We supply sample-handling benches to a large maker of test equipment, which reopens our prices every year. We need a six-axis collaborative robot arm on a bench stand, with a four-finger soft gripper, to carry thin aerofoil test pieces between instruments beside the technicians.

1. Volume is 6,000 a year. Unit cost is at most €6,500 without the control box, with a way to take 3% off each year.
2. It carries 5 kg in all at the tool face, at 850 mm reach. Every joint runs at up to 180°/s.
3. It returns to a taught point within ±0.1 mm.
4. Every joint makes a full turn either way wherever the arm clears itself. No electric cable hangs outside the arm.
5. It runs from our control box: 48 V, 570 W at most, through one cable.
6. If power fails at rest, no joint may sag more than 2°. Safety functions follow ISO 13849-1, category 3.
7. The tool face is ISO 9409-1-50-4-M6. It senses forces up to 50 N in any direction and has an 8-pin M8 socket.
8. The foot also fits the customer's present mounts: four M8 on a 132 mm circle, with two 8 mm pins opposite each other on that circle, midway between screws.
9. The stand bolts to an optical table with M6 holes on a 25 mm grid. It covers at most 120 x 100 mm of the table, and rails up to 30 mm high run close beside it.
10. The gripper holds pieces of 96 x 60 x 14.5 mm and 18 g without marking them, on 0.5 bar air through 2 mm hoses.
11. The arm is sealed to IP54.
12. Arm, cable, stand and gripper weigh at most 26 kg, for a two-person lift.
13. We are a machining and assembly shop. Our largest press gives 125 t, and one fitter must be able to build and test each joint at a bench.

**Design reasoning**

**What the shoulder must hold**

1. *Load.* The payload alone asks 5 x 9.81 x 0.85 = 42 Nm. With the arm's own weight I estimate 108 Nm in the worst pose, still to be tested. At 180°/s and 78% gear efficiency that takes 108 x 3.14 / 0.78 = 435 W at the motor's shaft. The other five joints and all electrical losses then share 135 W, so the controller keeps a power budget: it slows a move before the whole arm draws more than 570 W.
2. *Reach.* The upper arm is 425 mm and the forearm 392.2 mm. With the wrist's 99.7 mm the last joint's centre gets 917 mm from the shoulder axis, so the tool can still point down at 850 mm.

**Six joints from two modules**

3. *A drive in every joint.* Motors in the base would lighten the arm, but their belts would have to pass joints that make full turns. Each joint is instead a closed unit that one fitter builds and tests.
4. *Two sizes.* Base, shoulder and elbow share a Ø115 module, and the wrists a Ø76 one; wrist 2 differs only in its housing, which has a longer side port. The elbow needs under 50 Nm (payload 49 N x 0.533 m = 26 Nm, the forearm and wrists less again). A middle size would suit it better, but would need its own castings, lid, board and gear. The price aim decides for two sizes, at 18,000 modules of each a year. The shoulder pays by carrying a heavier elbow.
5. *Gear.* A planetary gear with 3 arcmin of play moves the tool 0.00087 x 917 = 0.8 mm, eight times the limit. A 100:1 strain wave gear has practically no play. With its flexible spline held and the ring turning, the ratio is 101. At half that ratio the large motor would need a 37 mm stack instead of 20.
6. *Torque, axis by axis.* I allow 16 kPa of air-gap shear for continuous work.
   - Shoulder: a Ø54 x 20 rotor gives π/2 x 0.054² x 0.020 x 16,000 = 1.47 Nm. The motor is rated at 1.43 Nm, or 113 Nm at the joint, against 108.
   - Elbow: the same 113 Nm, against under 50. The base carries no gravity load.
   - Wrists: Ø29 x 8 gives 13 Nm, so their rating of 14 Nm is to be tested. With its centre at the tool face, the payload asks at most 49 N x 0.141 m = 7 Nm, plus the wrists' own weight.
   - Peaks are 150 and 28 Nm. Crossed roller bearings take the tilting loads. The gear supplier must confirm his part, because the flanges are made to our sizes.

**Wires through joints that turn**

7. Slip rings cost money and wear. I run one power pair and one bus pair through a hollow tube in each joint, gripped at both ends. A full turn lengthens a wire 2.3 mm off centre by only 1.2 mm over the wrists' 90 mm, and 3 mm of slack covers it.

**Power fails with 5 kg in the air**

8. *Brake.* A plain friction brake needs a magnet that lifts its whole spring force. Here a clutch stays pressed with about 355 N (77 N on the wrists), and a small solenoid only holds down a pin. Without power the pin springs up between the three spokes of a star. The joint turns at most 120° / 101 = 1.2° before it is caught. At friction 0.15 the clutch holds 2 x 0.15 x 355 x 0.013 x 101 = 140 Nm, above the 108. At 0.25 the same sum gives 233 Nm, so I take 245 Nm at the joint as the load case for the structure. When the pin catches, the load has gathered speed, and at friction 0.15 only 32 Nm is left to stop it: 1.2° x 108 / 32 = 4° more. Before release, contacts on each drive board must therefore be added to short the motor's windings when power fails; the slip left, and the torque added to a stop at speed, have to be worked out.
9. *Boards.* Each drive board has two controllers, one reading the motor's encoder and the other the output's. Either can stop the joint.

**Seams that open for service**

10. *Large seams.* A ring of axial bolts needs key room all round. I use V teeth closed by two clamp halves and two M5 screws. A pin allows only one clocking.
11. *Wrist seams.* A clamp flange of the same section would leave a Ø41 opening here, too small to reach the gear's screws on their 44 mm circle. A collar slips over a spigot and takes eight radial M3 screws under a rubber ring.
12. *Upper tube.* A thin tube with bonded flanges puts two bond lines in the load path. One turned piece of 6061-T6, Ø84 with a 5 mm wall, bears 245 Nm / 23.1 cm³ = 11 MPa, against 276 at yield.
13. *Elbow piece.* Its hollow turns a corner, so it is cast in A356 round a sand core. The groove at the forearm's neck is the weak place: I estimate 55 MPa in a brake stop, against 90 at yield. That spares heat treatment, which serves the price, if the torque that the shorted windings add still leaves the neck below yield. Fatigue is closer: the drive's peak brings 50 MPa, and the casting lasts at 55. That is too near for an estimate, so the piece needs a fatigue test, and heat treatment or a thicker neck if it fails.

**Holding a thin aerofoil**

14. *Fingers.* Hard jaws would touch a tapering piece on a line. Four rubber bellows bend round it. At 0.09 Nm and about 0.1 m each presses with 0.9 N. Four at friction 0.5 hold 1.8 N, against a weight of 0.18 N.
15. *Force sensor.* Four beams, 3.5 x 6 mm, join the tool flange to the wrist and carry strain gauges. Soft foam closes the gap and takes almost no load.

**A foot that misses the table's grid**

16. The foot's screws form a 93.3 mm square, which no 25 mm grid meets. One wide plate could carry both patterns but would cover too much table. A 100 x 80 x 35 pedestal takes M6 screws on 75 x 50 and clears the rails. A Ø175 x 20 plate on top takes the foot.

**Making**

- Housings: die-cast A380, with drafted rooms and machined seats.
- Base: forged 6061-T6, since bar would become mostly chips. We buy forgings and castings as blanks and machine them.
- Arm tubes, clamps and flanges: turned 6061-T6. Sensor body: 7075-T6.
- Lids: moulded PC-ABS, parted along their slanted rims.
- Wire guides, brake stars and clutch washers: blanked. The large guide has 1.2 m of cut edge; in 1 mm stainless steel at 500 MPa that takes 610 kN, or 62 t. Sheet of 2 mm would use up the press.
- Rubber rings and fingers: compression-moulded. Lid gaskets: die-cut foam.
- Bought: gears, motors, bearings, seals, solenoids, encoders, plugs and screws.

**Assembly and service**

1. Bond the stator in, fit shaft and rear plate, then gear and output flange.
2. Add brake, encoders, board and wire guide. Test the joint.
3. Screw the pedestal to the table, then the plate and the base, both with sealant.
4. Build upward, threading the wires (and the air hoses, once they run inside) and closing each seam. The tool board is plugged in before its seam closes.
5. Plug in the drive boards, fit the lids, then the gripper and its hoses.

For service, a lid gives access to the board, with the brake beneath it, and opening two seams frees a joint. Once the air hoses run inside, they must first be drawn back past it.

**Check against the brief**

The model doesn't yet have the shorting contacts, and its air hoses are still clipped to the outside of the arm.

- Cost at 6,000 a year, and the yearly 3%: not costed. Two shared modules, die-cast housings and the as-cast elbow serve it. A way to the yearly 3% is still missing; second sources for gears and motors must be quoted, with prices that fall each year.
- 5 kg: to be tested; the shoulder motor has 4% of torque in hand. Reach: met, 917 mm.
- 180°/s: to be tested, at 3,030 rpm of the motor, where 108 Nm takes 435 W from a motor rated at 430 W. Its supplier must confirm the 5 W more, or wind it for more speed. Stretched and loaded, only 42 Nm of the shoulder's peak is left for acceleration, so the controller eases brisk moves to keep within it.
- ±0.1 mm: to be tested.
- Full turns: the joints and wires allow them, but the clipped air hoses don't. Missed until the hoses are unclipped. Before release they must be rerouted through the hollow tubes; room beside the wrists' wires and a seal at each end have to be worked out.
- No electric cable outside: met.
- 48 V, one cable: met. 570 W: to be tested with the power budget.
- Sag: missed by estimate, 1.2° by geometry and 4° by clutch slip, still to be tested before release. Category 3: two channels are there, assessment to come.
- Work beside technicians: not shown. Contact forces have to be measured, and the speeds near people set by them.
- Tool face: met, four M6 and a 6 mm pin hole on a 50 mm circle, with a 31.5 mm recess. Socket: met, M8 with 8 pins. Foot pattern: met, four M8 and two 8 mm pins on 132 mm. Sensing to 50 N: to be tested.
- Table: met, 100 x 80 mm covered and 35 mm clear.
- Grip on 0.5 bar without marks: to be tested.
- IP54: to be tested. The foot sits on the plate without a gasket, which is the likeliest leak. A bead of sealant inside the foot's screws, and more under the heads of the plate's own four screws, closes the base.
- Mass: met by estimate, 23.3 kg (arm 20.6, stand 2.1, gripper 0.6), which leaves 2.7 kg for the cable.
- Press and bench work: met, 62 t for the largest blanking, and each joint is a bench unit.
- Clamped seams: whether they stay shut in an emergency stop is to be tested.

design.py (build123d, millimetres) builds the pieces and their assembly, and ends with product, the parts list, where each made piece names the folder of its shop programs. Its other words: bodies: what moves as one, the first standing still; joins: how the copies of a body hold; joints: a tree, each at 0 in the pose drawn; stops: copies that meet at the end of a range; couples: gears, screws, belts and cables; springs: their two ends; cables: drawn only; order: each copy with the way it comes from, and how far; show: about six seconds of the product at work; stands: false if it is held, hung or bolted down; mounted: what a wall, door or bench holds; yearly: how many are made in a year; spec: the ratings, loads, sizes and flows of such a product; drives: what moves each axis; tools: tool points with their payload. Part 1 of 3:

FILE: design.py
"""Six-axis collaborative arm, 5 kg at 850 mm, on its stand, with a four-finger soft gripper."""
import math
from collections import defaultdict
from dataclasses import dataclass, replace
from functools import cache

from build123d import *
from build123d.topology.shape_core import SkipClean
from build123d.topology.three_d import BRepFilletAPI_MakeFillet


# ---------------------------------------------------------------- axes
SHOULDER_HEIGHT, UPPER_ARM, FOREARM = 162.5, 425, 392.2
WRIST_OFFSET, WRIST_LENGTH, TOOL_OFFSET = 133.3, 99.7, 99.6
UPPER_ARM_OFFSET, FOREARM_OFFSET = 138, 7
POSE = {"base": -45, "shoulder": -1, "elbow": -84, "wrist 1": 5, "wrist 2": 90, "wrist 3": -7}
RATIO, TRAVEL, SPEED, PAYLOAD = 101, 360, 180, 5

# ---------------------------------------------------------------- sizes that all joints share
LEAD_IN, CAM_PLAY, TUBE_PRESS, RACE_FIT, SLIP, PLATE_SLIP = 0.4, 0.01, 0.015, 0.005, 0.02, 0.05  # a side
SEAM_SLOPE, TOP_SLOPE, LID_LEAN, LID_DRAFT = 22, 5, 0.7, 1.5
LID_WALL, RIM_OUT, GASKET_GAP, RECESS_D, RECESS_EDGE = 2, 1.3, 0.85, 7.4, 0.8
GASKET, GASKET_SHUT, LID_LIP, LID_WASHER = 3, 2, 1, (1.6, 3.5, 0.5)  # foam, squeezed by a third behind the lid's lip
LID_RIB, LID_PANEL, MOUTH_EDGE = (5, 0.8), (12, 28, 37, 0.5), 0.5  # on the wrist lids' tall side; rib: width, height; panel: from, to, top, height
CAST_DRAFT, CAST_STOCK = 1.5, 0.5
POST_AF, POST_LOW, POST_MID, BOARD_T, GUIDE_T = 5, 22, 8, 1.6, 1
HUB_H, BRAKE_SEAT, WASHER_T, STAR_T, CLUTCH_GAP, DISCS, FLAT = 5.5, 8.3, 1, 1, 6.2, 9, 0.6  # above the rear plate
PIN_D, PIN_STROKE, PIN_PLAY, ARMATURE_PLAY, SPOKE_OVER = 4, 2, 0.015, 0.2, 1.5  # play a side
COIL, COIL_TAIL, COIL_SLOT = (10, 8), (8, 10.8), (3, 3.5)  # the solenoid's seat, its tail and the way for its lead: across, depth under the hub
PIN_GUIDE, GUIDE_PILOT, GUIDE_SCREWS = (13, 26, 3.2), 1.8, 17  # wide, long, high; depth in the solenoid's seat; screws apart
ARMATURE, PIN_SPRING, COIL_RELIEF = (6, 6), (3, 4), 14  # diameter, length
STOP_WASHER, PIN_WIRE, COIL_OHMS = 0.5, 0.15, 30  # brass on the armature's shoulder; the return spring's wire
RING_T, OUT_RING_T, READ_GAP, HEAD = 2, 4, 2.5, (5, 8, 1.75)  # encoder rings and read heads, with 0.75 of air between them
SET_SCREW, SET_ANGLE, SET_FLAT, SEAL_W, SEAL_LEDGE, PILOT_STEP = (2.5, 5), 270, 0.25, 4, 1, 1
MOTOR_AIR = 1  # under the stator's end turns, and between the shaft's collar and its seal
STEADY_FLANGE, GUIDE_ARM, GUIDE_SLOT = (0.75, 0.8), 7, 1.6
O_RING, O_GROOVE, BEARING_LIP = 1.5, (1.2, 2), (0.2, 0.7)  # cord; groove: deep, wide; a bearing's seal: from, to under its face
WIRES = ((1, 2.2, 1.8, "red plastic"), (0, 2.2, 1.8, "black plastic"), (-1, 2, 1.8, "white plastic"))  # lane, diameter up to the elbow and beyond it
WIRE_PITCH, GROMMET_HEAD, GROMMET_GRIP = 2.3, (1.2, 0.8), 0.2  # head: overhang, thickness
HOLDER_WALL, HOLDER_ROOM, HOLDER_AIR, HOLDER_PEG, GUIDE_BRIDGE = 1.3, 3, 1.2, 1.5, 3
WIRE_CLAMP, WIRE_CLAMP_AT, WIRE_CLAMP_LIFT = (12, 12, 5), 50, 2.5  # long, wide, high; from a tube's seam; wires over its wall
LEAD_SLOT, LEAD_NOTCH, THIN_LEAD = 7, 2.2, 1.1  # ways for leads through the rear plates and past the boards
SOCKETS = {"Power plug": (5.2, 10.2, 20), "Motor plug": (5.2, 12, 20), "Wrist power plug": (10.5, 7.9, 16.5), "Wrist motor plug": (10.5, 11.8, 16.5),
           "Bus plug": (4.5, 6, 8), "Brake plug": (4.5, 6, 8)}  # mated
VH_BACK, VH_LATCH = 4.8, (2, 4.5, 11.5)  # JST VH: from the pins to the back; the latch: deep, wide, high
PINS = {"Power plug": (2, 5, 1.8), "Motor plug": (3, 3.5, 1.6), "Wrist power plug": (2, 3.96, 1.7), "Wrist motor plug": (3, 3.96, 1.7)}  # count, pitch, hole
DOWEL_D, DOWEL_L, DOWEL_PRESS = 3, 8, 0.02
PITCH = {2.5: 0.45, 3: 0.5, 4: 0.7, 5: 0.8, 6: 1, 8: 1.25, 16: 1.5}
CLEAR = {3: 3.4, 4: 4.5, 5: 5.5, 6: 6.6, 8: 9}
HEAD_D = {3: 5.5, 4: 7, 5: 8.5, 6: 10, 8: 13}
KEY_AF = {3: 2.5, 4: 3, 5: 4, 6: 5, 8: 6}


@dataclass(frozen=True)
class Size:
    """A joint module. Origin: where its axis meets that of its side port; lid at +Z, output at -Z, port along +X."""
    name: str
    r: float  # barrel
    out: float  # to the output seam
    port: float  # to the port seam
    band: float  # width of the flat ring
    blend: tuple  # barrel to port: in the crotch, at the flanks
    rim: float  # lid seam, on the axis
    rim_h: float
    top: float  # lid top, on the axis
    shoulder: float
    post_r: float
    posts: tuple
    post_top: float
    room_r: float  # from here on the inside
    web: tuple
    boss_top: float
    sleeve: float
    screw: tuple  # gear and flange screws: size, length
    gear_r: float
    gear_seat: float
    gear_bolts: tuple  # radius, count
    hat: tuple  # flexspline flange: inner radius, thickness
    race: tuple  # crossed roller bearing: radius, width
    spline: tuple  # circular spline: pitch radius, outer radius, from, to
    out_bolts: tuple  # radius, count, grip
    bearing: tuple  # name, bore, outside, width
    preload: tuple  # the bearings' wave spring: width, thickness, free height
    seal: tuple  # bore, outside
    shaft: tuple  # diameters: bore, cam seat, collar, rotor seat, brake seat
    discs: tuple  # clutch springs: outside, bore, thickness, free height, how many nest in a pack
    clip: tuple  # DIN 471: groove, thickness, width, lug
    tube: tuple  # outside, bore
    steady: tuple  # flanged bearing at the tube's top: name, bore, outside, width
    stator: tuple  # outside, bore, stack from, to, end turns
    plate: tuple  # rear plate: from, to, flat at x, hub radius
    pin_at: tuple  # brake pin: radius, angle
    star: tuple  # spokes, hub radius, a spoke's width at the hub and at the tip, root radius
    lead_at: tuple  # motor leads: radius at the stator, at the plug, angle
    lead_d: float
    power_plug: str
    motor_plug: str
    ring_r: float
    plug_r: float
    guide_r: float
    guide_slots: tuple
    grommet: tuple  # length, holes
    torque: tuple  # rated, peak

    mouth = property(lambda s: -s.out + s.band / 2)
    plate_r = property(lambda s: s.room_r - 0.2)
    board_r = property(lambda s: s.post_r + 3.6)
    hub_z = property(lambda s: s.plate[1] + HUB_H)
    seal_z = property(lambda s: s.web[0] + SEAL_LEDGE)
    seal_top = property(lambda s: s.seal_z + SEAL_W + LEAD_IN)
    collar_z = property(lambda s: s.seal_z + SEAL_W + MOTOR_AIR)
    motor_floor = property(lambda s: s.stator[2] - s.stator[4] - MOTOR_AIR)
    star_z = property(lambda s: s.plate[1] + BRAKE_SEAT + WASHER_T)
    ring_z = property(lambda s: s.star_z + STAR_T + WASHER_T + CLUTCH_GAP)
    board_z = property(lambda s: s.plate[1] + POST_LOW)
    out_ring_z = property(lambda s: s.board_z + BOARD_T + READ_GAP)
    guide_z = property(lambda s: s.board_z + BOARD_T + POST_MID)
    steady_z = property(lambda s: s.guide_z - STEADY_FLANGE[1])
    lid_z = property(lambda s: s.guide_z + GUIDE_T + s.post_top)
    holder_top = property(lambda s: s.guide_z + GUIDE_T + HOLDER_ROOM + s.grommet[0])
    pilot_r = property(lambda s: s.spline[0] + PILOT_STEP)
    pilot_top = property(lambda s: s.spline[2] + 2)
    front_z = property(lambda s: s.pilot_top - s.bearing[3])
    o_ring_z = property(lambda s: s.front_z + s.bearing[3] / 2)
    o_ring_bore = property(lambda s: s.bearing[2] - 0.5)
    cam_flat = property(lambda s: s.bearing[1] / 2 + 0.1)
    race_z = property(lambda s: s.gear_seat - s.hat[1] - s.race[1])
    clamped = property(lambda s: s.name == "Large")
    face = property(lambda s: -s.out + (RECESS if s.clamped else -COLLAR))
    tube_z = property(lambda s: (s.face + 1, s.steady_z + s.steady[3] + 0.3))
    clutch_r = property(lambda s: s.discs[0] / 2 + 0.2)
    spacer_z = property(lambda s: (s.plate[0] + s.bearing[3], s.star_z - WASHER_T))
    step_z = property(lambda s: s.spacer_z[1] - 0.5)
    gear_angles = property(lambda s: [s.posts[0] + a for a in spaced(s.gear_bolts[1])])


LARGE = Size("Large", r=57.5, out=71, port=UPPER_ARM_OFFSET - 71, band=13, blend=(6, 30), rim=35, rim_h=6, top=68, shoulder=13,
             post_r=50, posts=(45, 135, 225, 315), post_top=12, room_r=53.3, web=(-25.5, -21.5), boss_top=-13, sleeve=3.5, screw=(4, 25),
             gear_r=53, gear_seat=-26, gear_bolts=(48.5, 12), hat=(44, 3), race=(41, 15), spline=(31.3, 42, -58, -46), out_bolts=(35.5, 16, 7),
             bearing=("6805", 25, 37, 7), preload=(3, 0.5, 2.8), seal=(30, 40), shaft=(19, 27, 32, 28, 22), discs=(34.6, 22.4, 0.5, 1.2, 3), clip=(21, 1.2, 2.8, 4.2),
             tube=(18, 15), steady=("F6703ZZ", 17, 23, 4), stator=(85, 55, -18.5, 1.5, 3.5), plate=(7, 11, 46, 36), pin_at=(28, 180), star=(3, 15, 8.5, 2.4, 10),
             lead_at=(36, 38, 90), lead_d=2, power_plug="Power plug", motor_plug="Motor plug",
             ring_r=19, plug_r=41, guide_r=32, guide_slots=(17, 22, 27), grommet=(6, 1.7), torque=(108, 150))
SMALL = Size("Small", r=38, out=50, port=WRIST_LENGTH - 50, band=8, blend=(6, 22), rim=25, rim_h=5, top=56.5, shoulder=11,
             post_r=30, posts=(60, 180, 300), post_top=10, room_r=34.4, web=(-21, -17.5), boss_top=-11.5, sleeve=3, screw=(3, 16),
             gear_r=35, gear_seat=-21.5, gear_bolts=(31.5, 6), hat=(28, 2), race=(26, 9), spline=(17.8, 26, -42, -34.5), out_bolts=(22, 8, 4.5),
             bearing=("6803", 17, 26, 5), preload=(2.2, 0.4, 2.2), seal=(20, 26), shaft=(11.2, 18, 22, 19, 14), discs=(23.7, 14.3, 0.4, 0.9, 1), clip=(13.4, 1, 2.1, 3.5),
             tube=(10.5, 8), steady=("F6700ZZ", 10, 15, 4), stator=(50, 30, -13, -5, 3.5), plate=(1, 4.5, 28, 26.8), pin_at=(20, 240), star=(3, 10.5, 5.5, 2, 6),
             lead_at=(21, 24.5, 90), lead_d=1.3, power_plug="Wrist power plug", motor_plug="Wrist motor plug",
             ring_r=13, plug_r=26, guide_r=18.5, guide_slots=(11, 15.5), grommet=(4, 1.5), torque=(14, 28))
SMALL_LONG = replace(SMALL, port=WRIST_OFFSET - FOREARM_OFFSET - SMALL.out)  # wrist 2 has a longer port
PLUG_ANGLES = {"Large": dict(port=22, centre=62), "Small": dict(port=38, centre=146)}
EAR = (47, 53.5, 3)  # pockets round the large port: from, to, rib

# ---------------------------------------------------------------- clamped and screwed seams
FLANK, HOLLOW, TOOTH, LAND, RECESS, INDEX = 30, 1.5, 1.1, 0.3, 0.8, 3
INDEX_PIN, INDEX_SUNK, INDEX_WAY, LEDGE = (3, 10), 4, 4, 3  # off its keyway the pin holds the flanges too far apart for the clamp
LIP_T, LIP_H, NECK_WALL, ROOT_R = 3, 2.5, 3, 1
WEDGE_END = LIP_T + LIP_H * math.tan(math.radians(FLANK))
CLAMP_W, CLAMP_GAP, CLAMP_AIR, CLAMP_SEAT, CLAMP_BORE, CLAMP_WINDOW, CLAMP_SCREW = 12, 1.2, 0.5, 6, 8.8, 5, (5, 16)  # the screws take 4 to 5 Nm
FLAT_RING_T, FLAT_RING_GRIP, SIDE_RING_W, FOAM_T, REBATE, WEAR_T, WEAR_SEAT = 1.2, 1, 3, 1.5, 0.6, 1, 0.9
STRIP_T, STRIP_W, WRIST_RING_GRIP, WRIST_RING_SQUEEZE = 0.8, 2.5, 0.75, 0.7
COLLAR, COLLAR_R, SPIGOT_R, RADIAL_SCREWS, RADIAL_L, SUNK_D, SUNK = 3.7, 36.2, 33, 8, 8, 5.6, 0.15


@dataclass(frozen=True)
class Seam:
    r: float
    teeth: int

    lip = property(lambda s: s.r - 12)
    neck = property(lambda s: s.lip - LIP_H)
    bore = property(lambda s: s.neck - NECK_WALL)
    ledge = property(lambda s: s.bore - LEDGE)
    clamp_r = property(lambda s: s.r - 1)
    screw_r = property(lambda s: s.r - 6.5)


WIDE, NARROW = Seam(LARGE.r, 16), Seam(47.5, 12)
HALF_BAND = LARGE.band / 2

# ---------------------------------------------------------------- stand, base and tubes
PEDESTAL, PEDESTAL_EDGE, PEDESTAL_BOLTS = (100, 80, 35), 1, (40, 60)
TABLE_BOLTS, TABLE_SCREW, TABLE_BORE = (75, 50), 6, (11, 15)  # optical table, M6 on a 25 grid; takes the table's M6x30 cap screws
PLATE_D, PLATE_T = 175, 20
STAND = PEDESTAL[2] + PLATE_T
FOOT_D, FOOT_H, FOOT_BOLTS, FOOT_HOLE, FOOT_DOWEL = 149, 19, 132, 8.5, (8, 16)
FOOT_SLOT, FOOT_SEAT = 10, FOOT_DOWEL[1] / 2 + 2  # one dowel stands in a hole and the other in a slot: its length, the depth of both
BASE_H = SHOULDER_HEIGHT - LARGE.out
POCKET_Z, POCKET_R, POCKET_AT, POCKET_ANGLE = 26, 8.5, 67, 120
BASE_ROOM, FORGE_DRAFT, GLAND_Z, GLAND_FACE = (48, 74), 3, 13, 72
UPPER_TUBE, UPPER_FLARE, FORE_TUBE, FORE_FLARE = (84, 5), (9, 25), (75, 4), (9, 19)  # outside, wall; flare from, to
FLARE_R, FLARE_EDGE, BOND = 10, 3, 0.1
FORE_NECKS, FORE_RAMP = (12, 6), 14  # the forearm's bore narrows to its necks at the elbow and at the wrist
ELBOW_NECK, ELBOW_END_WALL, ELBOW_CORNER = 10, 13, 6
ELBOW_SEAM, FORE_SEAM, ELBOW_WALL = UPPER_ARM_OFFSET - FOREARM_OFFSET - LARGE.out, 64.5, 4

# ---------------------------------------------------------------- tool end; the face is ISO 9409-1-50-4-M6
TOOL_D, FACE_D, FACE_H, FACE_RECESS, FACE_DEPTH, FACE_BOLTS, FACE_PIN = 75, 63, 6.5, 31.5, 6.2, 50, 6
SENSOR_Z, SENSOR_GAP, SENSOR_FLOOR, SENSOR_PILOT = 17, 0.7, 6, (8, 2)
HUB_R, HUB_BOLTS, HUB_SCREWS, BEAM_END, BEAM_W, WINDOW_R, TOOL_POSTS = 14.5, 9.5, 6, 24, 3.5, 2, 28
TOOL_SEAM = TOOL_OFFSET - SMALL.out
TOOL_BOARD_R, TOOL_BOARD_Z, TOOL_PORT_Z, TOOL_PORT_FACE = 32, SENSOR_Z + SENSOR_FLOOR + POST_MID, 28, 37
TOOL_PLUG, TOOL_PORT_SEAT, GAUGE, GAUGE_R, PORT_PLUG_R, PORT_NOTCH = (4, 12, 6), 10.5, (5, 3, 0.3), 19, 15, (10, 5.5)
PORT_PLUG, SUPPLY_PLUG = (4, 13, 6), (4, 14.5, 6)  # 9 and 10 ways: neither goes into the 8-way socket of a gauge
GAUGE_PLUG_R, GAUGE_PLUG_TURN = 23.5, -22  # from each beam

# ---------------------------------------------------------------- gripper
DISC_T, DISC_PILOT, STEM_D, STEM_L = 5, 6, 12, 42
STEM_SPIGOT, STEM_SOCKET, CROSS_PIN = 10, 14, (4, 28)  # the stem is bonded and cross-pinned in the disc and in the block
BLOCK, BLOCK_EDGE = (124, 88, 33), 3
BLOCK_Z = -DISC_T - STEM_L
DISC_PIN_Z, BLOCK_PIN_Z = 2.5, BLOCK_Z - STEM_SOCKET / 2
FINGER_X, FINGER_Y, FINGER_Z, FINGER_TILT = 35, 18, -103, 28
RIB_D, ROOT_D, FINGER_WALL, CUFF = 25, 19, 2, 5
SPINE, SPINE_AT = (10, 4.4), 10.1  # stiffens the gripping side, so that air bends the finger
FINGERS = {"Long": (95, 6, 1), "Short": (78, 5, -1)}  # radius of the curve, ribs, side
NIPPLE_D, NIPPLE_L, NIPPLE_BORE, CAP_T = 8, 34, 4, 2
GALLERY_D, GALLERY_AT, GALLERY_L, FITTING_L = 9, 39, 101, 10
FINGER_OPEN, GRIP_BAR, GRIP_TORQUE, GRIP_SPEED = 15, 0.5, 0.09, 45
HOSE_D, CLIP, CLIP_FLOOR, FORE_CLIPS, UPPER_CLIPS = 2, (10, 8, 4), 0.8, (240, 120), (295, 135)
WING, WING_AT, WING_TILT = (96, 60, 14.5), (15.5, -152), 19  # span, chord, thickness

UP, DOWN = (Align.CENTER, Align.CENTER, Align.MIN), (Align.CENTER, Align.CENTER, Align.MAX)


def tan(degrees):
    return math.tan(math.radians(degrees))


def polar(r, angle, z=0):
    return (r * math.cos(math.radians(angle)), r * math.sin(math.radians(angle)), z)


def spaced(count):
    """Angles of a ring of holes that straddles the X axis."""
    return [(k + 0.5) * 360 / count for k in range(count)]


def frame(origin, x, z):
    return Location(Plane(origin, x_dir=x, z_dir=z))


def side_port(x):
    return frame((x, 0, 0), (0, 0, 1), (1, 0, 0))


def radial(r, angle, z):
    return Rot(0, 0, angle) * Pos(0, 0, z) * side_port(r)


def under(point):
    return Pos(*point) * Rot(180, 0, 0)


def corners(points):
    """A closed outline of (x, y), (x, y, chamfer) and (x, y, -radius), as (point, centre of the arc that ends there)."""
    out = []
    for k, p in enumerate(points):
        at = Vector(p[:2])
        if len(p) == 2:
            out.append((at, None))
            continue
        a, b = ((Vector(q[:2]) - at).normalized() for q in (points[k - 1], points[(k + 1) % len(points)]))
        half = math.acos(a.dot(b)) / 2
        leg = p[2] if p[2] > 0 else -p[2] / math.tan(half)
        out += [(at + a * leg, None), (at + b * leg, None if p[2] > 0 else at - (a + b).normalized() * p[2] / math.sin(half))]
    return out


def outline(points, plane=Plane.XZ):
    """The face inside such an outline; on XZ it is the half section of a round piece."""
    nodes, edges = corners(points), []
    for (a, _), (b, centre) in zip(nodes[-1:] + nodes, nodes):
        if centre is None:
            edges.append(Edge.make_line(a, b))
        else:
            edges.append(Edge.make_three_point_arc(a, centre + ((a + b) / 2 - centre).normalized() * (a - centre).length, b))
    return plane * Face(Wire(edges))


def ring(r0, r1, z0, z1, edge=0):
    return [(*p, edge) if edge else p for p in ((r0, z0), (r1, z0), (r1, z1), (r0, z1))]


def drill(places, d, depth, sink=0):
    """Drilled holes along -Z of each place, depth to the end of the full diameter."""
    mouth = [(d / 2, (d - sink) / 2), (sink / 2 + 0.5, 0.5), (0, 0.5)] if sink else [(d / 2, 0), (0, 0)]
    tool = Solid.revolve(outline([(0, -depth - d / 2 / tan(59)), (d / 2, -depth), *mouth]), 360, Axis.Z)
    add([place * tool for place in places], mode=Mode.SUBTRACT)


def pocket(places, d, depth, above=0):
    """Flat-bottomed or through holes along -Z of each place."""
    add([place * Solid.make_cylinder(d / 2, depth + above, Plane.XY.offset(-depth)) for place in places], mode=Mode.SUBTRACT)


def notches(r, angles, width=LEAD_SLOT, depth=LEAD_NOTCH):
    """Ways for leads in the rim of a round sketch."""
    add([Rot(0, 0, a) * outline(ring(r - depth, r + depth, -width / 2, width / 2, -1), Plane.XY) for a in angles], mode=Mode.SUBTRACT)


def tap_depths(d, engaged):
    """Depths of thread and core hole for a screw that goes in so far."""
    return engaged + 2 * PITCH[d], engaged + 4 * PITCH[d]


def tap(places, d, engaged):
    thread, core = tap_depths(d, engaged)
    drill(places, d - PITCH[d], core)
    pocket(places, d, thread)


# ================================================================ seams
def shifted(points, z, way=1):
    """An outline's points, with their chamfers and radii, laid off from a height upward (1) or downward (-1)."""
    return [(r, z + way * along, *edge) for r, along, *edge in points]


def vee_flange(seam, start):
    """Outside of a clamp flange, from its face into the piece; the seam is at z = 0."""
    return [(seam.lip, start), (seam.lip, LIP_T), (seam.neck, WEDGE_END, -ROOT_R), (seam.neck, HALF_BAND, -ROOT_R)]


def vees(seam):
    """Radial V prisms that point to -Z from the seam; the first is wider and clocks the pair."""
    prisms, start = [], seam.neck - ELBOW_NECK - 1
    for k in range(seam.teeth):
        flat, half = (INDEX / 2 if k == 0 else 0), (HOLLOW + 1) / tan(FLANK)
        tip = [(-flat, -HOLLOW), (flat, -HOLLOW)] if flat else [(0, -HOLLOW)]
        section = outline([*tip, (flat + half, 1), (-flat - half, 1)], Plane.YZ.offset(start))
        prisms.append(Rot(0, 0, k * 360 / seam.teeth) * Solid.extrude(section, (seam.lip + 1 - start, 0, 0)))
    return prisms


def tooth_gaps(seam):
    return Solid.revolve(outline(ring(seam.bore - 1, seam.lip + 0.5, -TOOTH - 0.2, LAND)), 360, Axis.Z).cut(*vees(seam)).solids()


def index_seat(seam):
    return under((seam.bore, 0, RECESS))


def index_hole(seam, place):
    """The index pin's seat, at the inner end of the wide tooth."""
    pocket([place * index_seat(seam)], INDEX_WAY, 0, above=RECESS + TOOTH)
    drill([place * index_seat(seam)], INDEX_PIN[0] - DOWEL_PRESS, INDEX_SUNK + 1)


def teeth(seam, place):
    add([place * gap for gap in tooth_gaps(seam)], mode=Mode.SUBTRACT)
    index_hole(seam, place)


INDEX_DEPTH = INDEX_PIN[1] - INDEX_SUNK - RECESS + 0.5


def hollows(seam, place):
    """The hollows for the teeth, and the keyway for the index pin."""
    add([place * vee for vee in vees(seam)], mode=Mode.SUBTRACT)
    pocket([place * Pos(seam.bore, 0, 0)], INDEX_WAY, INDEX_DEPTH)


def radial_places(r, z=0):
    return [radial(r, a + 180 / RADIAL_SCREWS, z) for a in spaced(RADIAL_SCREWS)]


def clamp_wedge(seam):
    """Root and mouth of the clamp's groove: radius, half width."""
    return [(r + CLAMP_AIR, z - CLAMP_AIR * tan(FLANK)) for r, z in ((seam.lip, LIP_T), (seam.neck, WEDGE_END))]


def clamp_section(seam):
    """Each side has a rebate for its foam seal."""
    half, seat = CLAMP_W / 2, rebate_r(seam)
    side = [(seam.clamp_r, half - REBATE), (seat, half - REBATE), (seat, half), (seam.neck + CLAMP_AIR, half), *clamp_wedge(seam)[::-1]]
    return [*side, *((r, -z) for r, z in side[::-1])]


def clamp_screw_place(seam):
    return frame((seam.screw_r, CLAMP_SEAT, 0), (1, 0, 0), (0, 1, 0))


@cache
def make_clamp_half(seam):
    """A window takes off the feather edge where the counterbore runs out."""
    with BuildPart() as part:
        revolve(outline(clamp_section(seam)), Axis.Z, 180)
        split(bisect_by=Plane.ZX.offset(CLAMP_GAP / 2))
        pocket([clamp_screw_place(seam)], CLEAR[CLAMP_SCREW[0]], CLAMP_SEAT)
        pocket([clamp_screw_place(seam)], CLAMP_BORE, 0, above=seam.r)
        with BuildSketch(Plane.YZ.offset(seam.screw_r)), Locations((CLAMP_SEAT + 0.5 + seam.r / 2, 0)):
            SlotOverall(seam.r, CLAMP_WINDOW)
        extrude(amount=CLAMP_W, mode=Mode.SUBTRACT)
        tap([frame((-seam.screw_r, CLAMP_GAP / 2, 0), (1, 0, 0), (0, -1, 0))], CLAMP_SCREW[0], CLAMP_SCREW[1] - CLAMP_SEAT - CLAMP_GAP / 2)
    return part.part


@cache
def make_ring(r0, r1, thick):
    """Flat rings, wear rings, foam seals and washers."""
    with BuildPart() as part:
        with BuildSketch():
            Circle(r1)
            Circle(r0, mode=Mode.SUBTRACT)
        extrude(amount=thick)
    return part.part


def side_ring_radii(seam):
    return seam.clamp_r - 0.2 - SIDE_RING_W, seam.clamp_r - 0.2


def rebate_r(seam):
    return side_ring_radii(seam)[0] - 0.2


def make_flat_ring(seam):
    """Stretched 2 % onto the clamp, it seals the gaps and the screws' windows; its bore is drawn at the free size."""
    return make_ring(seam.clamp_r - FLAT_RING_GRIP, seam.clamp_r + FLAT_RING_T, LARGE.band - 0.2)


@cache
def make_wrist_ring():
    """Stretched 2 % onto the collar and squeezed 11 % along it, it seals the screws and presses the PTFE strip against the next housing."""
    # Like the other rubber and foam rings, it is drawn at its free size, into what it grips
    half, bore, outside = SMALL.band / 2, COLLAR_R - WRIST_RING_GRIP, COLLAR_R + STRIP_T + FLAT_RING_T
    back, step, edge = -half - WRIST_RING_SQUEEZE, half - STRIP_W, half - 0.3
    with BuildPart() as part:
        revolve(outline([(bore, back), (outside, back), (outside, edge), (bore + STRIP_T, edge), (bore + STRIP_T, step), (bore, step)]), Axis.Z)
    return part.part


def make_wear_ring():
    """It lies, greased, in a recess of the housing's mouth, where the clamp's seal presses it."""
    return make_ring(*side_ring_radii(WIDE), WEAR_T)


@cache
def make_clamp_seal(seam):
    """Half a ring of self-adhesive foam, which goes in with its clamp half and is squeezed by 0.4."""
    inside, outside = side_ring_radii(seam)
    with BuildPart() as part:
        revolve(outline(ring(inside, outside, 0, FOAM_T)), Axis.Z, 180)
    return part.part


# ================================================================ housings and lids
def slanted(z, slope=SEAM_SLOPE):
    return Plane(Pos(0, 0, z) * Rot(0, -slope, 0))


def blended_tee(s):
    """Barrel and port, blended tightly in the crotch and broadly at the flanks."""
    long, port_r = 2 * s.port, s.r - 0.5
    quarters = Wire([Edge.make_circle(port_r, Plane.YZ, a, a + 90) for a in range(0, 360, 90)])
    with SkipClean():
        tee = Solid.make_cylinder(s.r, 2 * long, Plane((0, 0, -long), x_dir=(-1, 0, 0))).fuse(Solid.extrude(Face(quarters), (long, 0, 0)))
    crease = tee.edges().filter_by(GeomType.BSPLINE)
    blend = BRepFilletAPI_MakeFillet(tee.wrapped)
    blend.Add(crease[0].wrapped)
    for corner in crease.vertices():
        blend.SetRadius(s.blend[abs(corner.Y) > 1], 1, corner.wrapped)
    return Compound(blend.Shape()).solid()


def port_end(s):
    """Where the finished port ends, its outside radius there, and its bore."""
    return (s.port, WIDE.lip, WIDE.bore) if s.clamped else (s.port + COLLAR, COLLAR_R, SPIGOT_R)


def port_spigot(s):
    """The drafted stub from which the port's flange or collar is cut."""
    (end, r, _), root = port_end(s), s.port - s.band / 2
    long = end + CAST_STOCK - root
    return Solid.make_cone(r + 0.3 + long * tan(2), r + 0.3, long, Plane.YZ.offset(root))


@cache
def housing_outside(s):
    with BuildPart() as part:
        add(blended_tee(s))
        split(bisect_by=slanted(s.rim), keep=Keep.BOTTOM)
        split(bisect_by=Plane.XY.offset(s.mouth - CAST_STOCK))
        split(bisect_by=Plane.YZ.offset(s.port - s.band / 2 + CAST_STOCK), keep=Keep.BOTTOM)
        add(port_spigot(s))
    return part.part


@cache
def housing_cores(s):
    """The rooms that the die's three slides leave: motor and boards, gear, side port.."""
    slope, (web0, web1), high = tan(CAST_DRAFT), s.web, s.top
    sleeve_top, bore = s.plate[0] + CAST_STOCK, s.stator[0] / 2 - CAST_STOCK
    sleeve_r, lean, seal_r = s.stator[0] / 2 + s.sleeve, (sleeve_top - web1) * slope, s.seal[1] / 2 - CAST_STOCK
    wall = [(s.room_r, web1), (s.room_r + (high - web1) * tan(1.1), high), (0, high)]
    ledge = s.seal_z + CAST_STOCK
    boss = [(seal_r - 1.5, web0), (seal_r - 1.4, ledge), (seal_r - 0.2, ledge), (seal_r, s.seal_top), (seal_r + 2.5, s.seal_top), (seal_r + 2.7, s.motor_floor, *[-1] * s.clamped)]
    with BuildPart() as motor:
        revolve(outline([(0, web0), *boss, (bore - lean, s.motor_floor, -1), (bore, sleeve_top), (sleeve_r, sleeve_top),
                         (sleeve_r + lean, web1), *wall]), Axis.Z)
        for angles, top, half in ((s.posts, sleeve_top, 3), (s.gear_angles, s.boss_top, s.screw[0])):
            foot = half + (top - web1 + 1) * slope
            for a in angles:
                extrude(Rot(0, 0, a) * outline([(-foot, web1 - 1), (foot, web1 - 1), (half, top), (-half, top)], Plane.YZ.offset(sleeve_r - 1)),
                        s.r - sleeve_r, dir=polar(1, a), mode=Mode.SUBTRACT)
    low, seat, mouth_r = s.mouth - CAST_STOCK, s.gear_seat - CAST_STOCK, s.gear_r - CAST_STOCK
    with BuildPart() as gear:
        revolve(outline([(0, low), (mouth_r, low), (mouth_r - (seat - low) * slope, seat, -1), (s.hat[0], seat), (s.hat[0] - 1, web0), (0, web0)]), Axis.Z)
    end, _, port_r = port_end(s)
    end, port_r, shoulder = end + CAST_STOCK, port_r - (0 if s.clamped else CAST_STOCK), s.port - s.band / 2 + CAST_STOCK
    with BuildPart() as port:
        revolve(outline([(0, 0), (end, 0), (end, port_r), (0, port_r - end * slope)]), Axis.X)
        revolve(outline([(0, low), (s.r, low), (s.r, web1 - 0.2), *wall]).rotate(Axis.Z, 180), Axis.Z, mode=Mode.SUBTRACT)
    if not s.clamped:
        return motor.part, gear.part, port.part
    with BuildPart() as ears:
        revolve(outline([(0, EAR[0] + shoulder * slope), (shoulder, EAR[0]), (shoulder, EAR[1]), (0, EAR[1] - shoulder * slope)]), Axis.X)
        Cylinder(s.r, 4 * s.r, rotation=(0, 0, 180), mode=Mode.SUBTRACT)
        rib = [(0, -EAR[2] / 2 - shoulder * slope), (shoulder + 1, -EAR[2] / 2), (shoulder + 1, EAR[2] / 2), (0, EAR[2] / 2 + shoulder * slope)]
        for a in (0, 60, 120):
            extrude(Rot(a, 0, 0) * outline(rib, Plane.XY), s.r, both=True, mode=Mode.SUBTRACT)
    return motor.part, gear.part, Compound([*port.solids(), *ears.solids()])


def gear_bore_section(s):
    edge = [(s.r + 1, s.mouth + MOUTH_EDGE), (s.r + 0.2, s.mouth + MOUTH_EDGE + 0.2), (s.r - MOUTH_EDGE, s.mouth)]
    recess = [(WIDE.clamp_r, s.mouth), (WIDE.clamp_r, s.mouth + WEAR_SEAT)] * s.clamped
    return [(0, s.mouth - 2), (s.r + 1, s.mouth - 2), *edge, *recess, (s.gear_r, s.mouth + WEAR_SEAT * s.clamped, LEAD_IN), (s.gear_r, s.gear_seat), (0, s.gear_seat)]


def motor_bore_section(s):
    """The shaft seal goes in from the motor's side, like the shaft, and stops on a ledge."""
    seal, stator = s.seal[1] / 2, s.stator[0] / 2
    return [(0, s.seal_z), (seal, s.seal_z), (seal, s.seal_top - LEAD_IN), (seal + 1, s.seal_top + 1 - LEAD_IN), (seal + 1, s.stator[2]), (stator, s.stator[2]),
            (stator, s.plate[0], LEAD_IN), (s.room_r, s.plate[0]), (s.room_r, s.plate[0] + 2), (0, s.plate[0] + 2)]


def gear_grip(s):
    return s.hat[1] + s.race[1]


POST_STUD = {POST_LOW: 10, POST_MID: 6, LARGE.post_top: 6, SMALL.post_top: 6}


@cache
def make_housing(s):
    port, half = side_port(s.port), s.band / 2
    with BuildPart() as part:
        add(housing_outside(s))
        for core in housing_cores(s):
            add(core.solids(), mode=Mode.SUBTRACT)
        revolve(outline(gear_bore_section(s)), Axis.Z, mode=Mode.SUBTRACT)
        revolve(outline(motor_bore_section(s)), Axis.Z, mode=Mode.SUBTRACT)
        tap([under(polar(s.gear_bolts[0], a, s.gear_seat)) for a in s.gear_angles], s.screw[0], s.screw[1] - gear_grip(s))
        drill([under(polar(s.gear_bolts[0], s.posts[1], s.gear_seat))], DOWEL_D - DOWEL_PRESS, DOWEL_L / 2 + 1)
        tap([Pos(polar(s.post_r, a, s.plate[0])) for a in s.posts], 3, POST_STUD[POST_LOW] - s.plate[1] + s.plate[0])
        if s.clamped:
            flange = shifted(vee_flange(WIDE, 0), 0, -1)
            revolve(port * outline([(0, 0), *flange, (s.r + 4, -half), (s.r + 4, 2), (0, 2)]), Axis.X, mode=Mode.SUBTRACT)
            hollows(WIDE, port)
        else:
            revolve(port * outline([(0, -half - 0.5), (SPIGOT_R, -half - 0.5), (SPIGOT_R, COLLAR, LEAD_IN), (COLLAR_R, COLLAR), (COLLAR_R, -half),
                                    (s.r + 2, -half), (s.r + 2, COLLAR + 2), (0, COLLAR + 2)]), Axis.X, mode=Mode.SUBTRACT)
            drill([port * p for p in radial_places(COLLAR_R)], CLEAR[3], 5, sink=SUNK_D + 2 * SUNK)
    return part.part


def lid_plane(s):
    return slanted(s.rim).offset(GASKET_GAP)


def lid_dome(s, wall):
    foot, high = s.rim - s.r * tan(SEAM_SLOPE) - 3, 80
    with BuildPart() as dome:
        with Locations(Pos(0, 0, foot) * Rot(0, LID_LEAN, 0)):
            Cone(s.r - wall, s.r - wall - high * tan(LID_DRAFT), high, align=UP)
        split(bisect_by=slanted(s.top - wall, TOP_SLOPE), keep=Keep.BOTTOM)
        fillet(dome.faces().sort_by(Axis.Z)[-1].edges(), s.shoulder - wall)
    return dome.part


def screw_notches(s, width, z):
    """Drafted notches that open outward at each lid screw."""
    with BuildPart() as notch:
        with BuildSketch(Plane.XY.offset(z)):
            with Locations((s.post_r + 8, 0)):
                SlotCenterToCenter(16, width)
        extrude(amount=20, taper=-2)
    return [Rot(0, 0, a) * notch.part for a in s.posts]


def lid_rim(s, out, high):
    with BuildPart() as rim:
        with Locations((0, 0, s.rim - s.r * tan(SEAM_SLOPE) - 3)):
            Cone(s.r + out, s.r + out - s.top * tan(0.7), s.top, align=UP)
        split(bisect_by=slanted(s.rim).offset(high), keep=Keep.BOTTOM)
    return rim.part


@cache
def lid_outside(s):
    floor = s.lid_z + LID_WALL
    with BuildPart() as rim:
        add(lid_rim(s, RIM_OUT, GASKET_GAP + s.rim_h))
        fillet(rim.faces().sort_by(Axis.Z)[-1].edges(), 0.8)
        add(screw_notches(s, RECESS_D + 4 * RECESS_EDGE, floor), mode=Mode.SUBTRACT)
    with BuildPart() as crown:
        add(lid_dome(s, 0))
        split(bisect_by=Plane.XY.offset(floor))
        add(screw_notches(s, RECESS_D, floor), mode=Mode.SUBTRACT)
        fillet([e for e in crown.edges(Select.NEW) if e.center().Z > floor + 0.01], RECESS_EDGE)
    with BuildPart() as part:
        add(lid_dome(s, 0))
        split(bisect_by=Plane.XY.offset(floor), keep=Keep.BOTTOM)
        add([crown.part, rim.part])
        rib = (-LID_RIB[0] / 2, LID_RIB[0] / 2, floor, LID_RIB[1])
        for y0, y1, top, high in () if s.clamped else (rib, LID_PANEL):
            lean = top * tan(LID_DRAFT)
            strip = outline([(y0 - lean, 0), (y1 + lean, 0), (y1, top, -1), (y0, top, -1)], Plane.YZ)
            add(lid_dome(s, -high) & Solid.extrude(strip, (-2 * s.r, 0, 0)))
        split(bisect_by=lid_plane(s))
    return part.part


@cache
def lid_room(s):
    with BuildPart() as part:
        add([lid_dome(s, LID_WALL), lid_rim(s, RIM_OUT - LID_LIP, GASKET_SHUT)])
        add(screw_notches(s, RECESS_D + 3, s.lid_z), mode=Mode.SUBTRACT)
        with Locations(*(polar(s.post_r, a, s.lid_z) for a in s.posts)):
            Cylinder(CLEAR[3] / 2, LID_WALL, align=UP)
    return part.part


@cache
def make_lid(s):
    with BuildPart() as part:
        add(lid_outside(s))
        add(lid_room(s), mode=Mode.SUBTRACT)
    return part.part


def gasket_axes(s):
    """Half axes of the gasket's outside and inside."""
    return [(r / math.cos(math.radians(SEAM_SLOPE)), r) for r in (s.r - 0.4, s.r - 3.4)]


@cache
def make_lid_gasket(s):
    with BuildPart() as part:
        with BuildSketch():
            Ellipse(*gasket_axes(s)[0])
            Ellipse(*gasket_axes(s)[1], mode=Mode.SUBTRACT)
        extrude(amount=GASKET)
    return part.part


# ================================================================ inside a joint
def flange_section(s):
    back, pilot, seat, tube = s.spline[2], s.pilot_r - SLIP, s.bearing[2] / 2 + RACE_FIT, s.steady[1] / 2
    if s.clamped:
        front = [(WIDE.bore, s.face), (WIDE.bore, -s.out - TOOTH), *shifted(vee_flange(WIDE, -TOOTH)[:3], -s.out), (WIDE.neck, back, LEAD_IN)]
    else:
        front = [(SPIGOT_R - SLIP, s.face, LEAD_IN), (SPIGOT_R - SLIP, COLLAR - s.out), (s.gear_r - 0.3, COLLAR - s.out), (s.gear_r - 0.3, back, LEAD_IN)]
    groove = shifted([(seat, O_GROOVE[1] / 2), (seat + O_GROOVE[0], O_GROOVE[1] / 2), (seat + O_GROOVE[0], -O_GROOVE[1] / 2), (seat, -O_GROOVE[1] / 2)], s.o_ring_z)
    return [(s.tube[1] / 2, s.face, LEAD_IN), *front, (pilot, back), (pilot, s.pilot_top, LEAD_IN), (seat, s.pilot_top, LEAD_IN), *groove, (seat, s.front_z - PRELOAD_GAP),
            (tube, s.front_z - PRELOAD_GAP, LEAD_IN), (tube, s.tube_z[0]), (s.tube[1] / 2, s.tube_z[0])]


@cache
def make_output_flange(s):
    r, count, grip = s.out_bolts
    with BuildPart() as part:
        revolve(outline(flange_section(s)), Axis.Z)
        seats = [under(polar(r, a, s.spline[2] - grip)) for a in spaced(count)]
        pocket(seats, CLEAR[s.screw[0]], grip)
        pocket(seats, HEAD_D[s.screw[0]] + 0.5, 0, above=s.spline[2] - grip - s.face)
        drill([Pos(r, 0, s.spline[2])], DOWEL_D - DOWEL_PRESS, DOWEL_L / 2 + 1)
        if s.clamped:
            teeth(WIDE, Pos(0, 0, -s.out))
        else:
            tap(radial_places(SPIGOT_R, -s.out), 3, RADIAL_L + SUNK + SPIGOT_R - COLLAR_R)
    return part.part


def tube_seats(s):
    """The ground seats (radius, from, to): pressed into the output flange; under the encoder ring and the steady bearing."""
    r, (foot, top) = s.steady[1] / 2, s.tube_z
    return (r + TUBE_PRESS, 0, s.front_z - foot), (r + RACE_FIT, s.out_ring_z - foot, top - foot)


def cable_tube_section(s, stock=0):
    r, bore, ((low, _, seat), (high, shoulder, end)) = s.tube[0] / 2, s.tube[1] / 2, tube_seats(s)
    return [(bore, 0), (low + stock, 0, 0.3), (low + stock, seat), (r, seat), (r, shoulder), (high + stock, shoulder), (high + stock, end, 0.3), (bore, end, 0.2)]


@cache
def make_cable_tube(s):
    """A flat for the set screw brings the encoder ring back to its zero."""
    with BuildPart() as part:
        revolve(outline(cable_tube_section(s)), Axis.Z)
        with BuildSketch(Plane.XY.offset(tube_seats(s)[1][1] + 0.5)), Locations((s.steady[1] - SET_FLAT, 0)):
            Rectangle(s.steady[1], s.steady[1])
        extrude(amount=OUT_RING_T - 1, mode=Mode.SUBTRACT)
    return part.part


def shaft_seats(s):
    """Radii of the ground seats: bearings (k5), wave generator (g5), seal, rotor, brake."""
    return s.bearing[1] / 2 + RACE_FIT, s.shaft[1] / 2 - CAM_PLAY, s.seal[0] / 2, s.shaft[3] / 2 - SLIP, s.shaft[4] / 2 - SLIP


def clip_groove(s):
    """Diameter and width, DIN 471."""
    return s.clip[0], s.clip[1] + 0.1


def shaft_section(s, stock=0):
    bore, collar, cam_end, end = s.shaft[0] / 2, s.shaft[2] / 2, s.spline[3], s.ring_z + RING_T
    journal, cam, seal, rotor, brake = (r + stock for r in shaft_seats(s))
    groove, low = clip_groove(s)[0] / 2, s.ring_z - clip_groove(s)[1]
    return [(bore, s.front_z, LEAD_IN), (journal, s.front_z, LEAD_IN), (journal, s.pilot_top), (cam, s.pilot_top, 0.2), (cam, cam_end),
            (seal - 0.4, cam_end), (seal, cam_end + 1.5), (seal, s.collar_z), (collar, s.collar_z), (collar, s.stator[2]), (rotor, s.stator[2], -0.5),
            (rotor, s.plate[0], 0.3), (journal, s.plate[0]), (journal, s.step_z, 0.3), (brake, s.step_z),
            (brake, low), (groove, low), (groove, s.ring_z), (brake, s.ring_z), (brake, end, LEAD_IN), (bore, end)]


@cache
def make_motor_shaft(s):
    """Two flats drive the clutch washers, and two the wave generator."""
    with BuildPart() as part:
        revolve(outline(shaft_section(s)), Axis.Z)
        with BuildSketch(Plane.XY.offset(s.step_z)), PolarLocations(s.shaft[4] - FLAT, 2, 90):
            Rectangle(s.shaft[4], s.shaft[4])
        extrude(amount=POST_LOW, mode=Mode.SUBTRACT)
        with BuildSketch(Plane.XY.offset(s.pilot_top)), PolarLocations(s.cam_flat + s.shaft[1] / 2, 2, 90):
            Rectangle(s.shaft[1], s.shaft[1])
        extrude(amount=s.spline[3] - s.pilot_top, mode=Mode.SUBTRACT)
    return part.part


def spacer_section(s):
    """It passes the clutch springs' force to the rear bearing's inner ring."""
    bore = s.bearing[1] / 2
    return ring(bore + 0.05, bore + 1.4, *s.spacer_z)


@cache
def make_bearing_spacer(s):
    with BuildPart() as part:
        revolve(outline(spacer_section(s)), Axis.Z)
    return part.part


PRELOAD_GAP = 1.2


def rear_plate_section(s):
    (z0, z1, _, hub), pilot, seat = s.plate, s.stator[0] / 2 - PLATE_SLIP, (s.bearing[2] + SLIP) / 2 + RACE_FIT
    floor = z0 + s.bearing[3]
    return [(pilot - 2, z0 - 2), (pilot, z0 - 2, LEAD_IN), (pilot, z0), (s.plate_r, z0), (s.plate_r, z1), (hub, z1), (hub, s.hub_z, LEAD_IN),
            (seat - 2, s.hub_z), (seat - 2, floor), (seat, floor), (seat, z0, LEAD_IN), (pilot - 2, z0)]


def brake_place(s):
    """The brake pin's axis, on top of the rear plate's hub; +X points outward."""
    return Rot(0, 0, s.pin_at[1]) * Pos(s.pin_at[0], 0, s.hub_z)


def guide_screws(z=0):
    return [Pos(0, side * GUIDE_SCREWS / 2, z) for side in (-1, 1)]


GUIDE_THREAD = RADIAL_L + SUNK - PIN_GUIDE[2]


@cache
def make_rear_plate(s):
    with BuildPart() as part:
        revolve(outline(rear_plate_section(s)), Axis.Z)
        split(bisect_by=Plane.YZ.offset(s.plate[2]), keep=Keep.BOTTOM)
        pocket([Pos(polar(s.post_r, a, s.plate[1])) for a in s.posts], CLEAR[3], 8)
        pocket([brake_place(s)], *COIL)
        pocket([brake_place(s)], COIL_TAIL[0] + 0.2, POST_LOW)
        with BuildSketch(brake_place(s)), Locations((COIL[0] / 2, 0)):
            Rectangle(COIL[0], COIL_SLOT[0])
        extrude(amount=-COIL_SLOT[1], mode=Mode.SUBTRACT)
        tap([brake_place(s) * p for p in guide_screws()], 3, GUIDE_THREAD)
        if not s.clamped:
            pocket([Pos(polar(*s.pin_at, s.plate[0]))], COIL_RELIEF, POST_LOW)
        with BuildSketch(Plane.XY.offset(s.hub_z)), PolarLocations(s.lead_at[0] + s.r / 2, 1, s.lead_at[2]):
            SlotCenterToCenter(s.r, LEAD_SLOT)
        extrude(amount=-POST_LOW, mode=Mode.SUBTRACT)
    return part.part


def pin_guide_outline():
    with BuildSketch() as flat:
        SlotOverall(PIN_GUIDE[1], PIN_GUIDE[0], rotation=90)
    return flat.sketch


@cache
def make_pin_guide():
    """Its hardened bore takes the blow on the brake pin, and its pilot passes that to the rear plate; it also shuts the solenoid in."""
    with BuildPart() as part:
        extrude(pin_guide_outline(), PIN_GUIDE[2])
        revolve(outline([(0, -GUIDE_PILOT), (COIL[0] / 2 - PIN_PLAY, -GUIDE_PILOT, 0.3), (COIL[0] / 2 - PIN_PLAY, 0), (0, 0)]), Axis.Z)
        Hole(PIN_D / 2 + PIN_PLAY)
        drill(guide_screws(PIN_GUIDE[2]), CLEAR[3], 5, sink=SUNK_D + 2 * SUNK)
    return part.part


def clutch_bore(s):
    return s.shaft[4] + 0.2


@cache
def make_brake_star(s):
    """Light, so that it brings little energy to the pin; the tapered spoke and the slender hub spring evenly under the blow."""
    (count, hub, root, end, blend), tip, start = s.star, s.pin_at[0] + SPOKE_OVER, clutch_bore(s) / 2
    foot = root + (root - end) * (hub - start) / (tip - hub)
    spoke = outline([(start, -foot / 2), (tip, -end / 2, -0.8), (tip, end / 2, -0.8), (start, foot / 2)], Plane.XY)
    with BuildPart() as part:
        with BuildSketch() as flat:
            Circle(hub)
            add([Rot(0, 0, a) * spoke for a in spaced(count)])
            fillet([v for v in flat.vertices() if abs(Vector(v).length - hub) < 0.01 and abs(v.Y) > 0.01], blend)
            Circle(start, mode=Mode.SUBTRACT)
        extrude(amount=STAR_T)
    return part.part

@cache
def make_clutch_washer(s):
    with BuildSketch() as hole:
        Circle(clutch_bore(s) / 2)
        Rectangle(2 * s.clutch_r, clutch_bore(s) - 2 * FLAT, mode=Mode.INTERSECT)
    with BuildPart() as part:
        with BuildSketch():
            Circle(s.clutch_r)
            add(hole.sketch, mode=Mode.SUBTRACT)
        extrude(amount=WASHER_T)
    return part.part


BOARD_HOLE = 3.2


@cache
def make_drive_board(s):
    with BuildPart() as part:
        with BuildSketch():
            Circle(s.board_r)
            split(bisect_by=Plane.YZ.offset(s.plate[2]), keep=Keep.BOTTOM)
            Circle(s.tube[0] / 2 + 1, mode=Mode.SUBTRACT)
            with Locations(*(polar(s.post_r, a) for a in s.posts)):
                Circle(BOARD_HOLE / 2, mode=Mode.SUBTRACT)
            notches(s.board_r, (s.lead_at[2], s.pin_at[1]))
            for r, angle, (count, pitch, hole) in [(*s.lead_at[1:], PINS[s.motor_plug]), *((s.plug_r, a, PINS[s.power_plug]) for a in PLUG_ANGLES[s.name].values())]:
                with PolarLocations(r, 1, angle), GridLocations(0, pitch, 1, count):
                    Circle(hole / 2, mode=Mode.SUBTRACT)
        extrude(amount=BOARD_T)
    return part.part


@cache
def make_wire_guide(s):
    step = 360 / len(s.posts)
    with BuildPart() as part:
        with BuildSketch() as flat:
            Circle(s.guide_r)
            with PolarLocations(s.post_r / 2, len(s.posts), s.posts[0]):
                SlotCenterToCenter(s.post_r, GUIDE_ARM)
            fillet([v for v in flat.vertices() if abs(Vector(v).length - s.guide_r) < 0.01 and abs(v.Y) > 0.01], 2)
            Circle((s.steady[2] + BOND) / 2, mode=Mode.SUBTRACT)
            with PolarLocations(s.post_r, len(s.posts), s.posts[0]):
                Circle(BOARD_HOLE / 2, mode=Mode.SUBTRACT)
            for k, r in enumerate(s.guide_slots):
                bridge = math.degrees(GUIDE_BRIDGE / r)
                for a in s.posts:
                    start = a + k * step / 2
                    SlotArc(Edge.make_circle(r, Plane.XY, start + bridge, start + step - bridge), GUIDE_SLOT, mode=Mode.SUBTRACT)
        extrude(amount=GUIDE_T)
    return part.part


def holder_section(s):
    """A hat that stands clear of the steady bearing; its neck has the bore of the cable tube."""
    bore, room, brim, wall = s.tube[1] / 2, s.steady[2] / 2 + HOLDER_AIR, s.guide_slots[0] + HOLDER_PEG, HOLDER_WALL
    roof, top = HOLDER_ROOM + wall, HOLDER_ROOM + s.grommet[0]
    return [(room + 0.1, 0, 0.3), (brim, 0), (brim, wall), (room + wall + 0.1, wall, -0.5), (room + wall, roof, -1), (bore + wall + 0.1, roof, -0.5), (bore + wall, top),
            (bore, top, 0.3), (bore - 0.1, HOLDER_ROOM), (room, HOLDER_ROOM, -0.5)]


@cache
def make_grommet_holder(s):
    """Pegs straddle each bridge between the wire guide's inner slots; they centre it and take the wires' twist."""
    r = s.guide_slots[0]
    with BuildPart() as part:
        revolve(outline(holder_section(s)), Axis.Z)
        with Locations(*(polar(r, a + side * math.degrees(GUIDE_BRIDGE / r)) for a in s.posts for side in (-1, 1))):
            Cylinder(HOLDER_PEG / 2, GUIDE_T, align=DOWN)
    return part.part


# ================================================================ stand, base, tubes and elbow
def pedestal_bolts(pattern=PEDESTAL_BOLTS):
    return [(i * pattern[0] / 2, j * pattern[1] / 2) for i in (-1, 1) for j in (-1, 1)]


@cache
def make_pedestal():
    w, d, h = PEDESTAL
    with BuildPart() as part:
        with BuildSketch():
            RectangleRounded(w, d, PEDESTAL_EDGE)
        extrude(amount=h)
        pocket([Pos(x, y, h) for x, y in pedestal_bolts()], 8, h)
        table = [Pos(x, y, h) for x, y in pedestal_bolts(TABLE_BOLTS)]
        pocket(table, CLEAR[TABLE_SCREW], h)
        pocket(table, *TABLE_BORE)
    return part.part


PLATE_BORE, STAND_SCREW, FOOT_SCREW = (14, 9), (8, 25), (8, 40)


def stand_plate_section():
    return [(0, 0), (PLATE_D / 2, 0, 1), (PLATE_D / 2, PLATE_T, 1), (0, PLATE_T)]


@cache
def make_stand_plate():
    with BuildPart() as part:
        revolve(outline(stand_plate_section()), Axis.Z)
        pocket([Pos(x, y, PLATE_T) for x, y in pedestal_bolts()], CLEAR[8], PLATE_T)
        pocket([Pos(x, y, PLATE_T) for x, y in pedestal_bolts()], *PLATE_BORE)
        pocket([Pos(polar(FOOT_BOLTS / 2, a, PLATE_T)) for a in spaced(4)], 8, PLATE_T)
        drill([Pos(polar(FOOT_BOLTS / 2, a, PLATE_T)) for a in (0, 180)], FOOT_DOWEL[0] - DOWEL_PRESS, FOOT_DOWEL[1] / 2 + 1)
    return part.part


def base_section():
    room, roof = BASE_ROOM
    flange = shifted(vee_flange(WIDE, 0), BASE_H, -1)[::-1]
    return [(room, 0), (FOOT_D / 2, 0, 0.5), (FOOT_D / 2, FOOT_H, -10), (WIDE.r, BASE_H - HALF_BAND - 3, -10), (WIDE.r, BASE_H - HALF_BAND, MOUTH_EDGE), *flange,
            (WIDE.bore, BASE_H), (WIDE.bore, roof), (room - roof * tan(FORGE_DRAFT), roof, -3)]


def pocket_outline():
    """A bolt pocket on +X, seen from above: an open V with a round root."""
    apex, reach = POCKET_AT - POCKET_R / math.sin(math.radians(POCKET_ANGLE / 2)), 22
    return [(apex + reach, reach * tan(POCKET_ANGLE / 2)), (apex, 0, -POCKET_R), (apex + reach, -reach * tan(POCKET_ANGLE / 2))]


@cache
def make_base():
    with BuildPart() as part:
        revolve(outline(base_section()), Axis.Z)
        hollows(WIDE, Pos(0, 0, BASE_H))
        for a in spaced(4):
            extrude(Rot(0, 0, a) * outline(pocket_outline(), Plane.XY.offset(POCKET_Z)), BASE_H, dir=(0, 0, 1), mode=Mode.SUBTRACT)
        pocket([Pos(polar(FOOT_BOLTS / 2, a, POCKET_Z)) for a in spaced(4)], FOOT_HOLE, POCKET_Z)
        drill([under((FOOT_BOLTS / 2, 0, 0))], FOOT_DOWEL[0], FOOT_SEAT)
        with BuildSketch(), Locations((-FOOT_BOLTS / 2, 0)):
            SlotOverall(FOOT_SLOT, FOOT_DOWEL[0])
        extrude(amount=FOOT_SEAT, mode=Mode.SUBTRACT)
        pocket([radial(GLAND_FACE, 90, GLAND_Z)], 23, 0, above=5)
        pocket([radial(GLAND_FACE, 90, GLAND_Z)], 16, GLAND_FACE - BASE_ROOM[0] + 3)
    return part.part


UPPER_LENGTH, FORE_LENGTH = UPPER_ARM - 2 * LARGE.port, FOREARM - FORE_SEAM - SMALL.port  # from seam to seam


def flared_end(seam, tube, flare):
    """A tube's toothed end, from the bore round to the foot of the flare; the seam is at z = 0."""
    return [(seam.ledge, RECESS, LEAD_IN), (seam.bore, RECESS), (seam.bore, -TOOTH), *vee_flange(seam, -TOOTH), (seam.r, HALF_BAND, MOUTH_EDGE),
            (seam.r, flare[0], -FLARE_EDGE), (tube[0] / 2, flare[1], -FLARE_R)]


def upper_tube_section():
    end = flared_end(WIDE, UPPER_TUBE, UPPER_FLARE)
    return [*end, *shifted(end, UPPER_LENGTH, -1)[::-1]]


@cache
def make_upper_tube():
    with BuildPart() as part:
        revolve(outline(upper_tube_section()), Axis.Z)
        for place in (Location(), under((0, 0, UPPER_LENGTH))):
            teeth(WIDE, place)
    return part.part


def forearm_bore():
    """From the elbow's neck to the wrist's."""
    bore, near, far = FORE_TUBE[0] / 2 - FORE_TUBE[1], FORE_NECKS[0], FORE_LENGTH - FORE_NECKS[1]
    return [(NARROW.ledge, near), (bore, near + FORE_RAMP), (bore, far - FORE_RAMP), (NARROW.ledge, far)]


def forearm_tube_section():
    spigot = [(FORE_TUBE[0] / 2, SMALL.band / 2), (COLLAR_R - 0.2, SMALL.band / 2), (COLLAR_R - 0.2, COLLAR), (SPIGOT_R - SLIP, COLLAR),
              (SPIGOT_R - SLIP, -COLLAR, LEAD_IN), (NARROW.ledge, -COLLAR, LEAD_IN)]
    return [*flared_end(NARROW, FORE_TUBE, FORE_FLARE), *shifted(spigot, FORE_LENGTH, -1), *forearm_bore()[::-1]]


@cache
def make_forearm_tube():
    """One piece from the elbow's clamp to the wrist's spigot."""
    with BuildPart() as part:
        revolve(outline(forearm_tube_section()), Axis.Z)
        teeth(NARROW, Location())
        pocket(radial_places(SPIGOT_R, FORE_LENGTH), 3, RADIAL_L)
    return part.part


def elbow_body(wall):
    """Round sections that fan about the crotch, from the joint's size down to the forearm's."""
    top, end, sections = ELBOW_SEAM - HALF_BAND, FORE_SEAM - HALF_BAND, []
    for a in range(0, 91, 10):
        c, s, _ = polar(1, a)
        inner = Vector(end - (end - WIDE.r) * c - 2 * s * c, 0, top - (top - NARROW.r) * s)
        outer = Vector(end - (end + WIDE.r) * c, 0, top - (top + NARROW.r) * s)
        across = inner - outer
        plane = Plane((inner + outer) / 2, x_dir=across, z_dir=across.cross(Vector(0, 1, 0)))
        sections.append(Face(Wire([Edge.make_circle(across.length / 2 - wall, plane, b, b + 45) for b in spaced(8)])))
    with BuildPart() as body:
        loft(sections)
        if wall:
            split(bisect_by=Plane.XY.offset(top - ELBOW_END_WALL), keep=Keep.BOTTOM)
            split(bisect_by=Plane.YZ.offset(end - ELBOW_END_WALL), keep=Keep.BOTTOM)
            fillet(body.faces().filter_by(GeomType.PLANE).edges(), ELBOW_CORNER)
    return body.part


ELBOW_ENDS = ((WIDE, Pos(0, 0, ELBOW_SEAM), Axis.Z), (NARROW, side_port(FORE_SEAM), Axis.X))


@cache
def make_elbow_piece():
    """The root of the forearm's neck bears 30 MPa in a brisk move, 50 at the drive's peak and 55 in a brake stop; as cast, A356 lasts at 55 and yields at 90."""
    with BuildPart() as part:
        add(elbow_body(0))
        for seam, place, axis in ELBOW_ENDS:
            flange = [(0, 0), *vee_flange(seam, 0), (seam.lip, HALF_BAND), (seam.lip, HALF_BAND + 1), (0, HALF_BAND + 1)]
            revolve(place * outline(shifted(flange, 0, -1)), axis)
            pocket([place], 2 * (seam.neck - ELBOW_NECK), HALF_BAND + ELBOW_END_WALL)
            hollows(seam, place)
        add(elbow_body(ELBOW_WALL), mode=Mode.SUBTRACT)
    return part.part


# ================================================================ force sensor and tool flange
def sensor_section():
    floor, top, pilot = SENSOR_Z + SENSOR_FLOOR, TOOL_SEAM + COLLAR, SENSOR_PILOT[0] / 2
    step = TOOL_SEAM - SMALL.band / 2
    return [(pilot, SENSOR_Z, LEAD_IN), (TOOL_D / 2, SENSOR_Z), (TOOL_D / 2, step), (COLLAR_R, step), (COLLAR_R, top), (SPIGOT_R, top, LEAD_IN), (SPIGOT_R, floor), (pilot, floor)]


def sensor_windows():
    """Four windows, which leave the measuring beams on the diagonals.."""
    with BuildSketch() as windows:
        Circle(BEAM_END)
        Circle(HUB_R, mode=Mode.SUBTRACT)
        for a in spaced(4)[:2]:
            Rectangle(TOOL_D, BEAM_W, rotation=a, mode=Mode.SUBTRACT)
        fillet([v for v in windows.vertices() if abs(v.Y) > 0.01], WINDOW_R)
    return windows.sketch
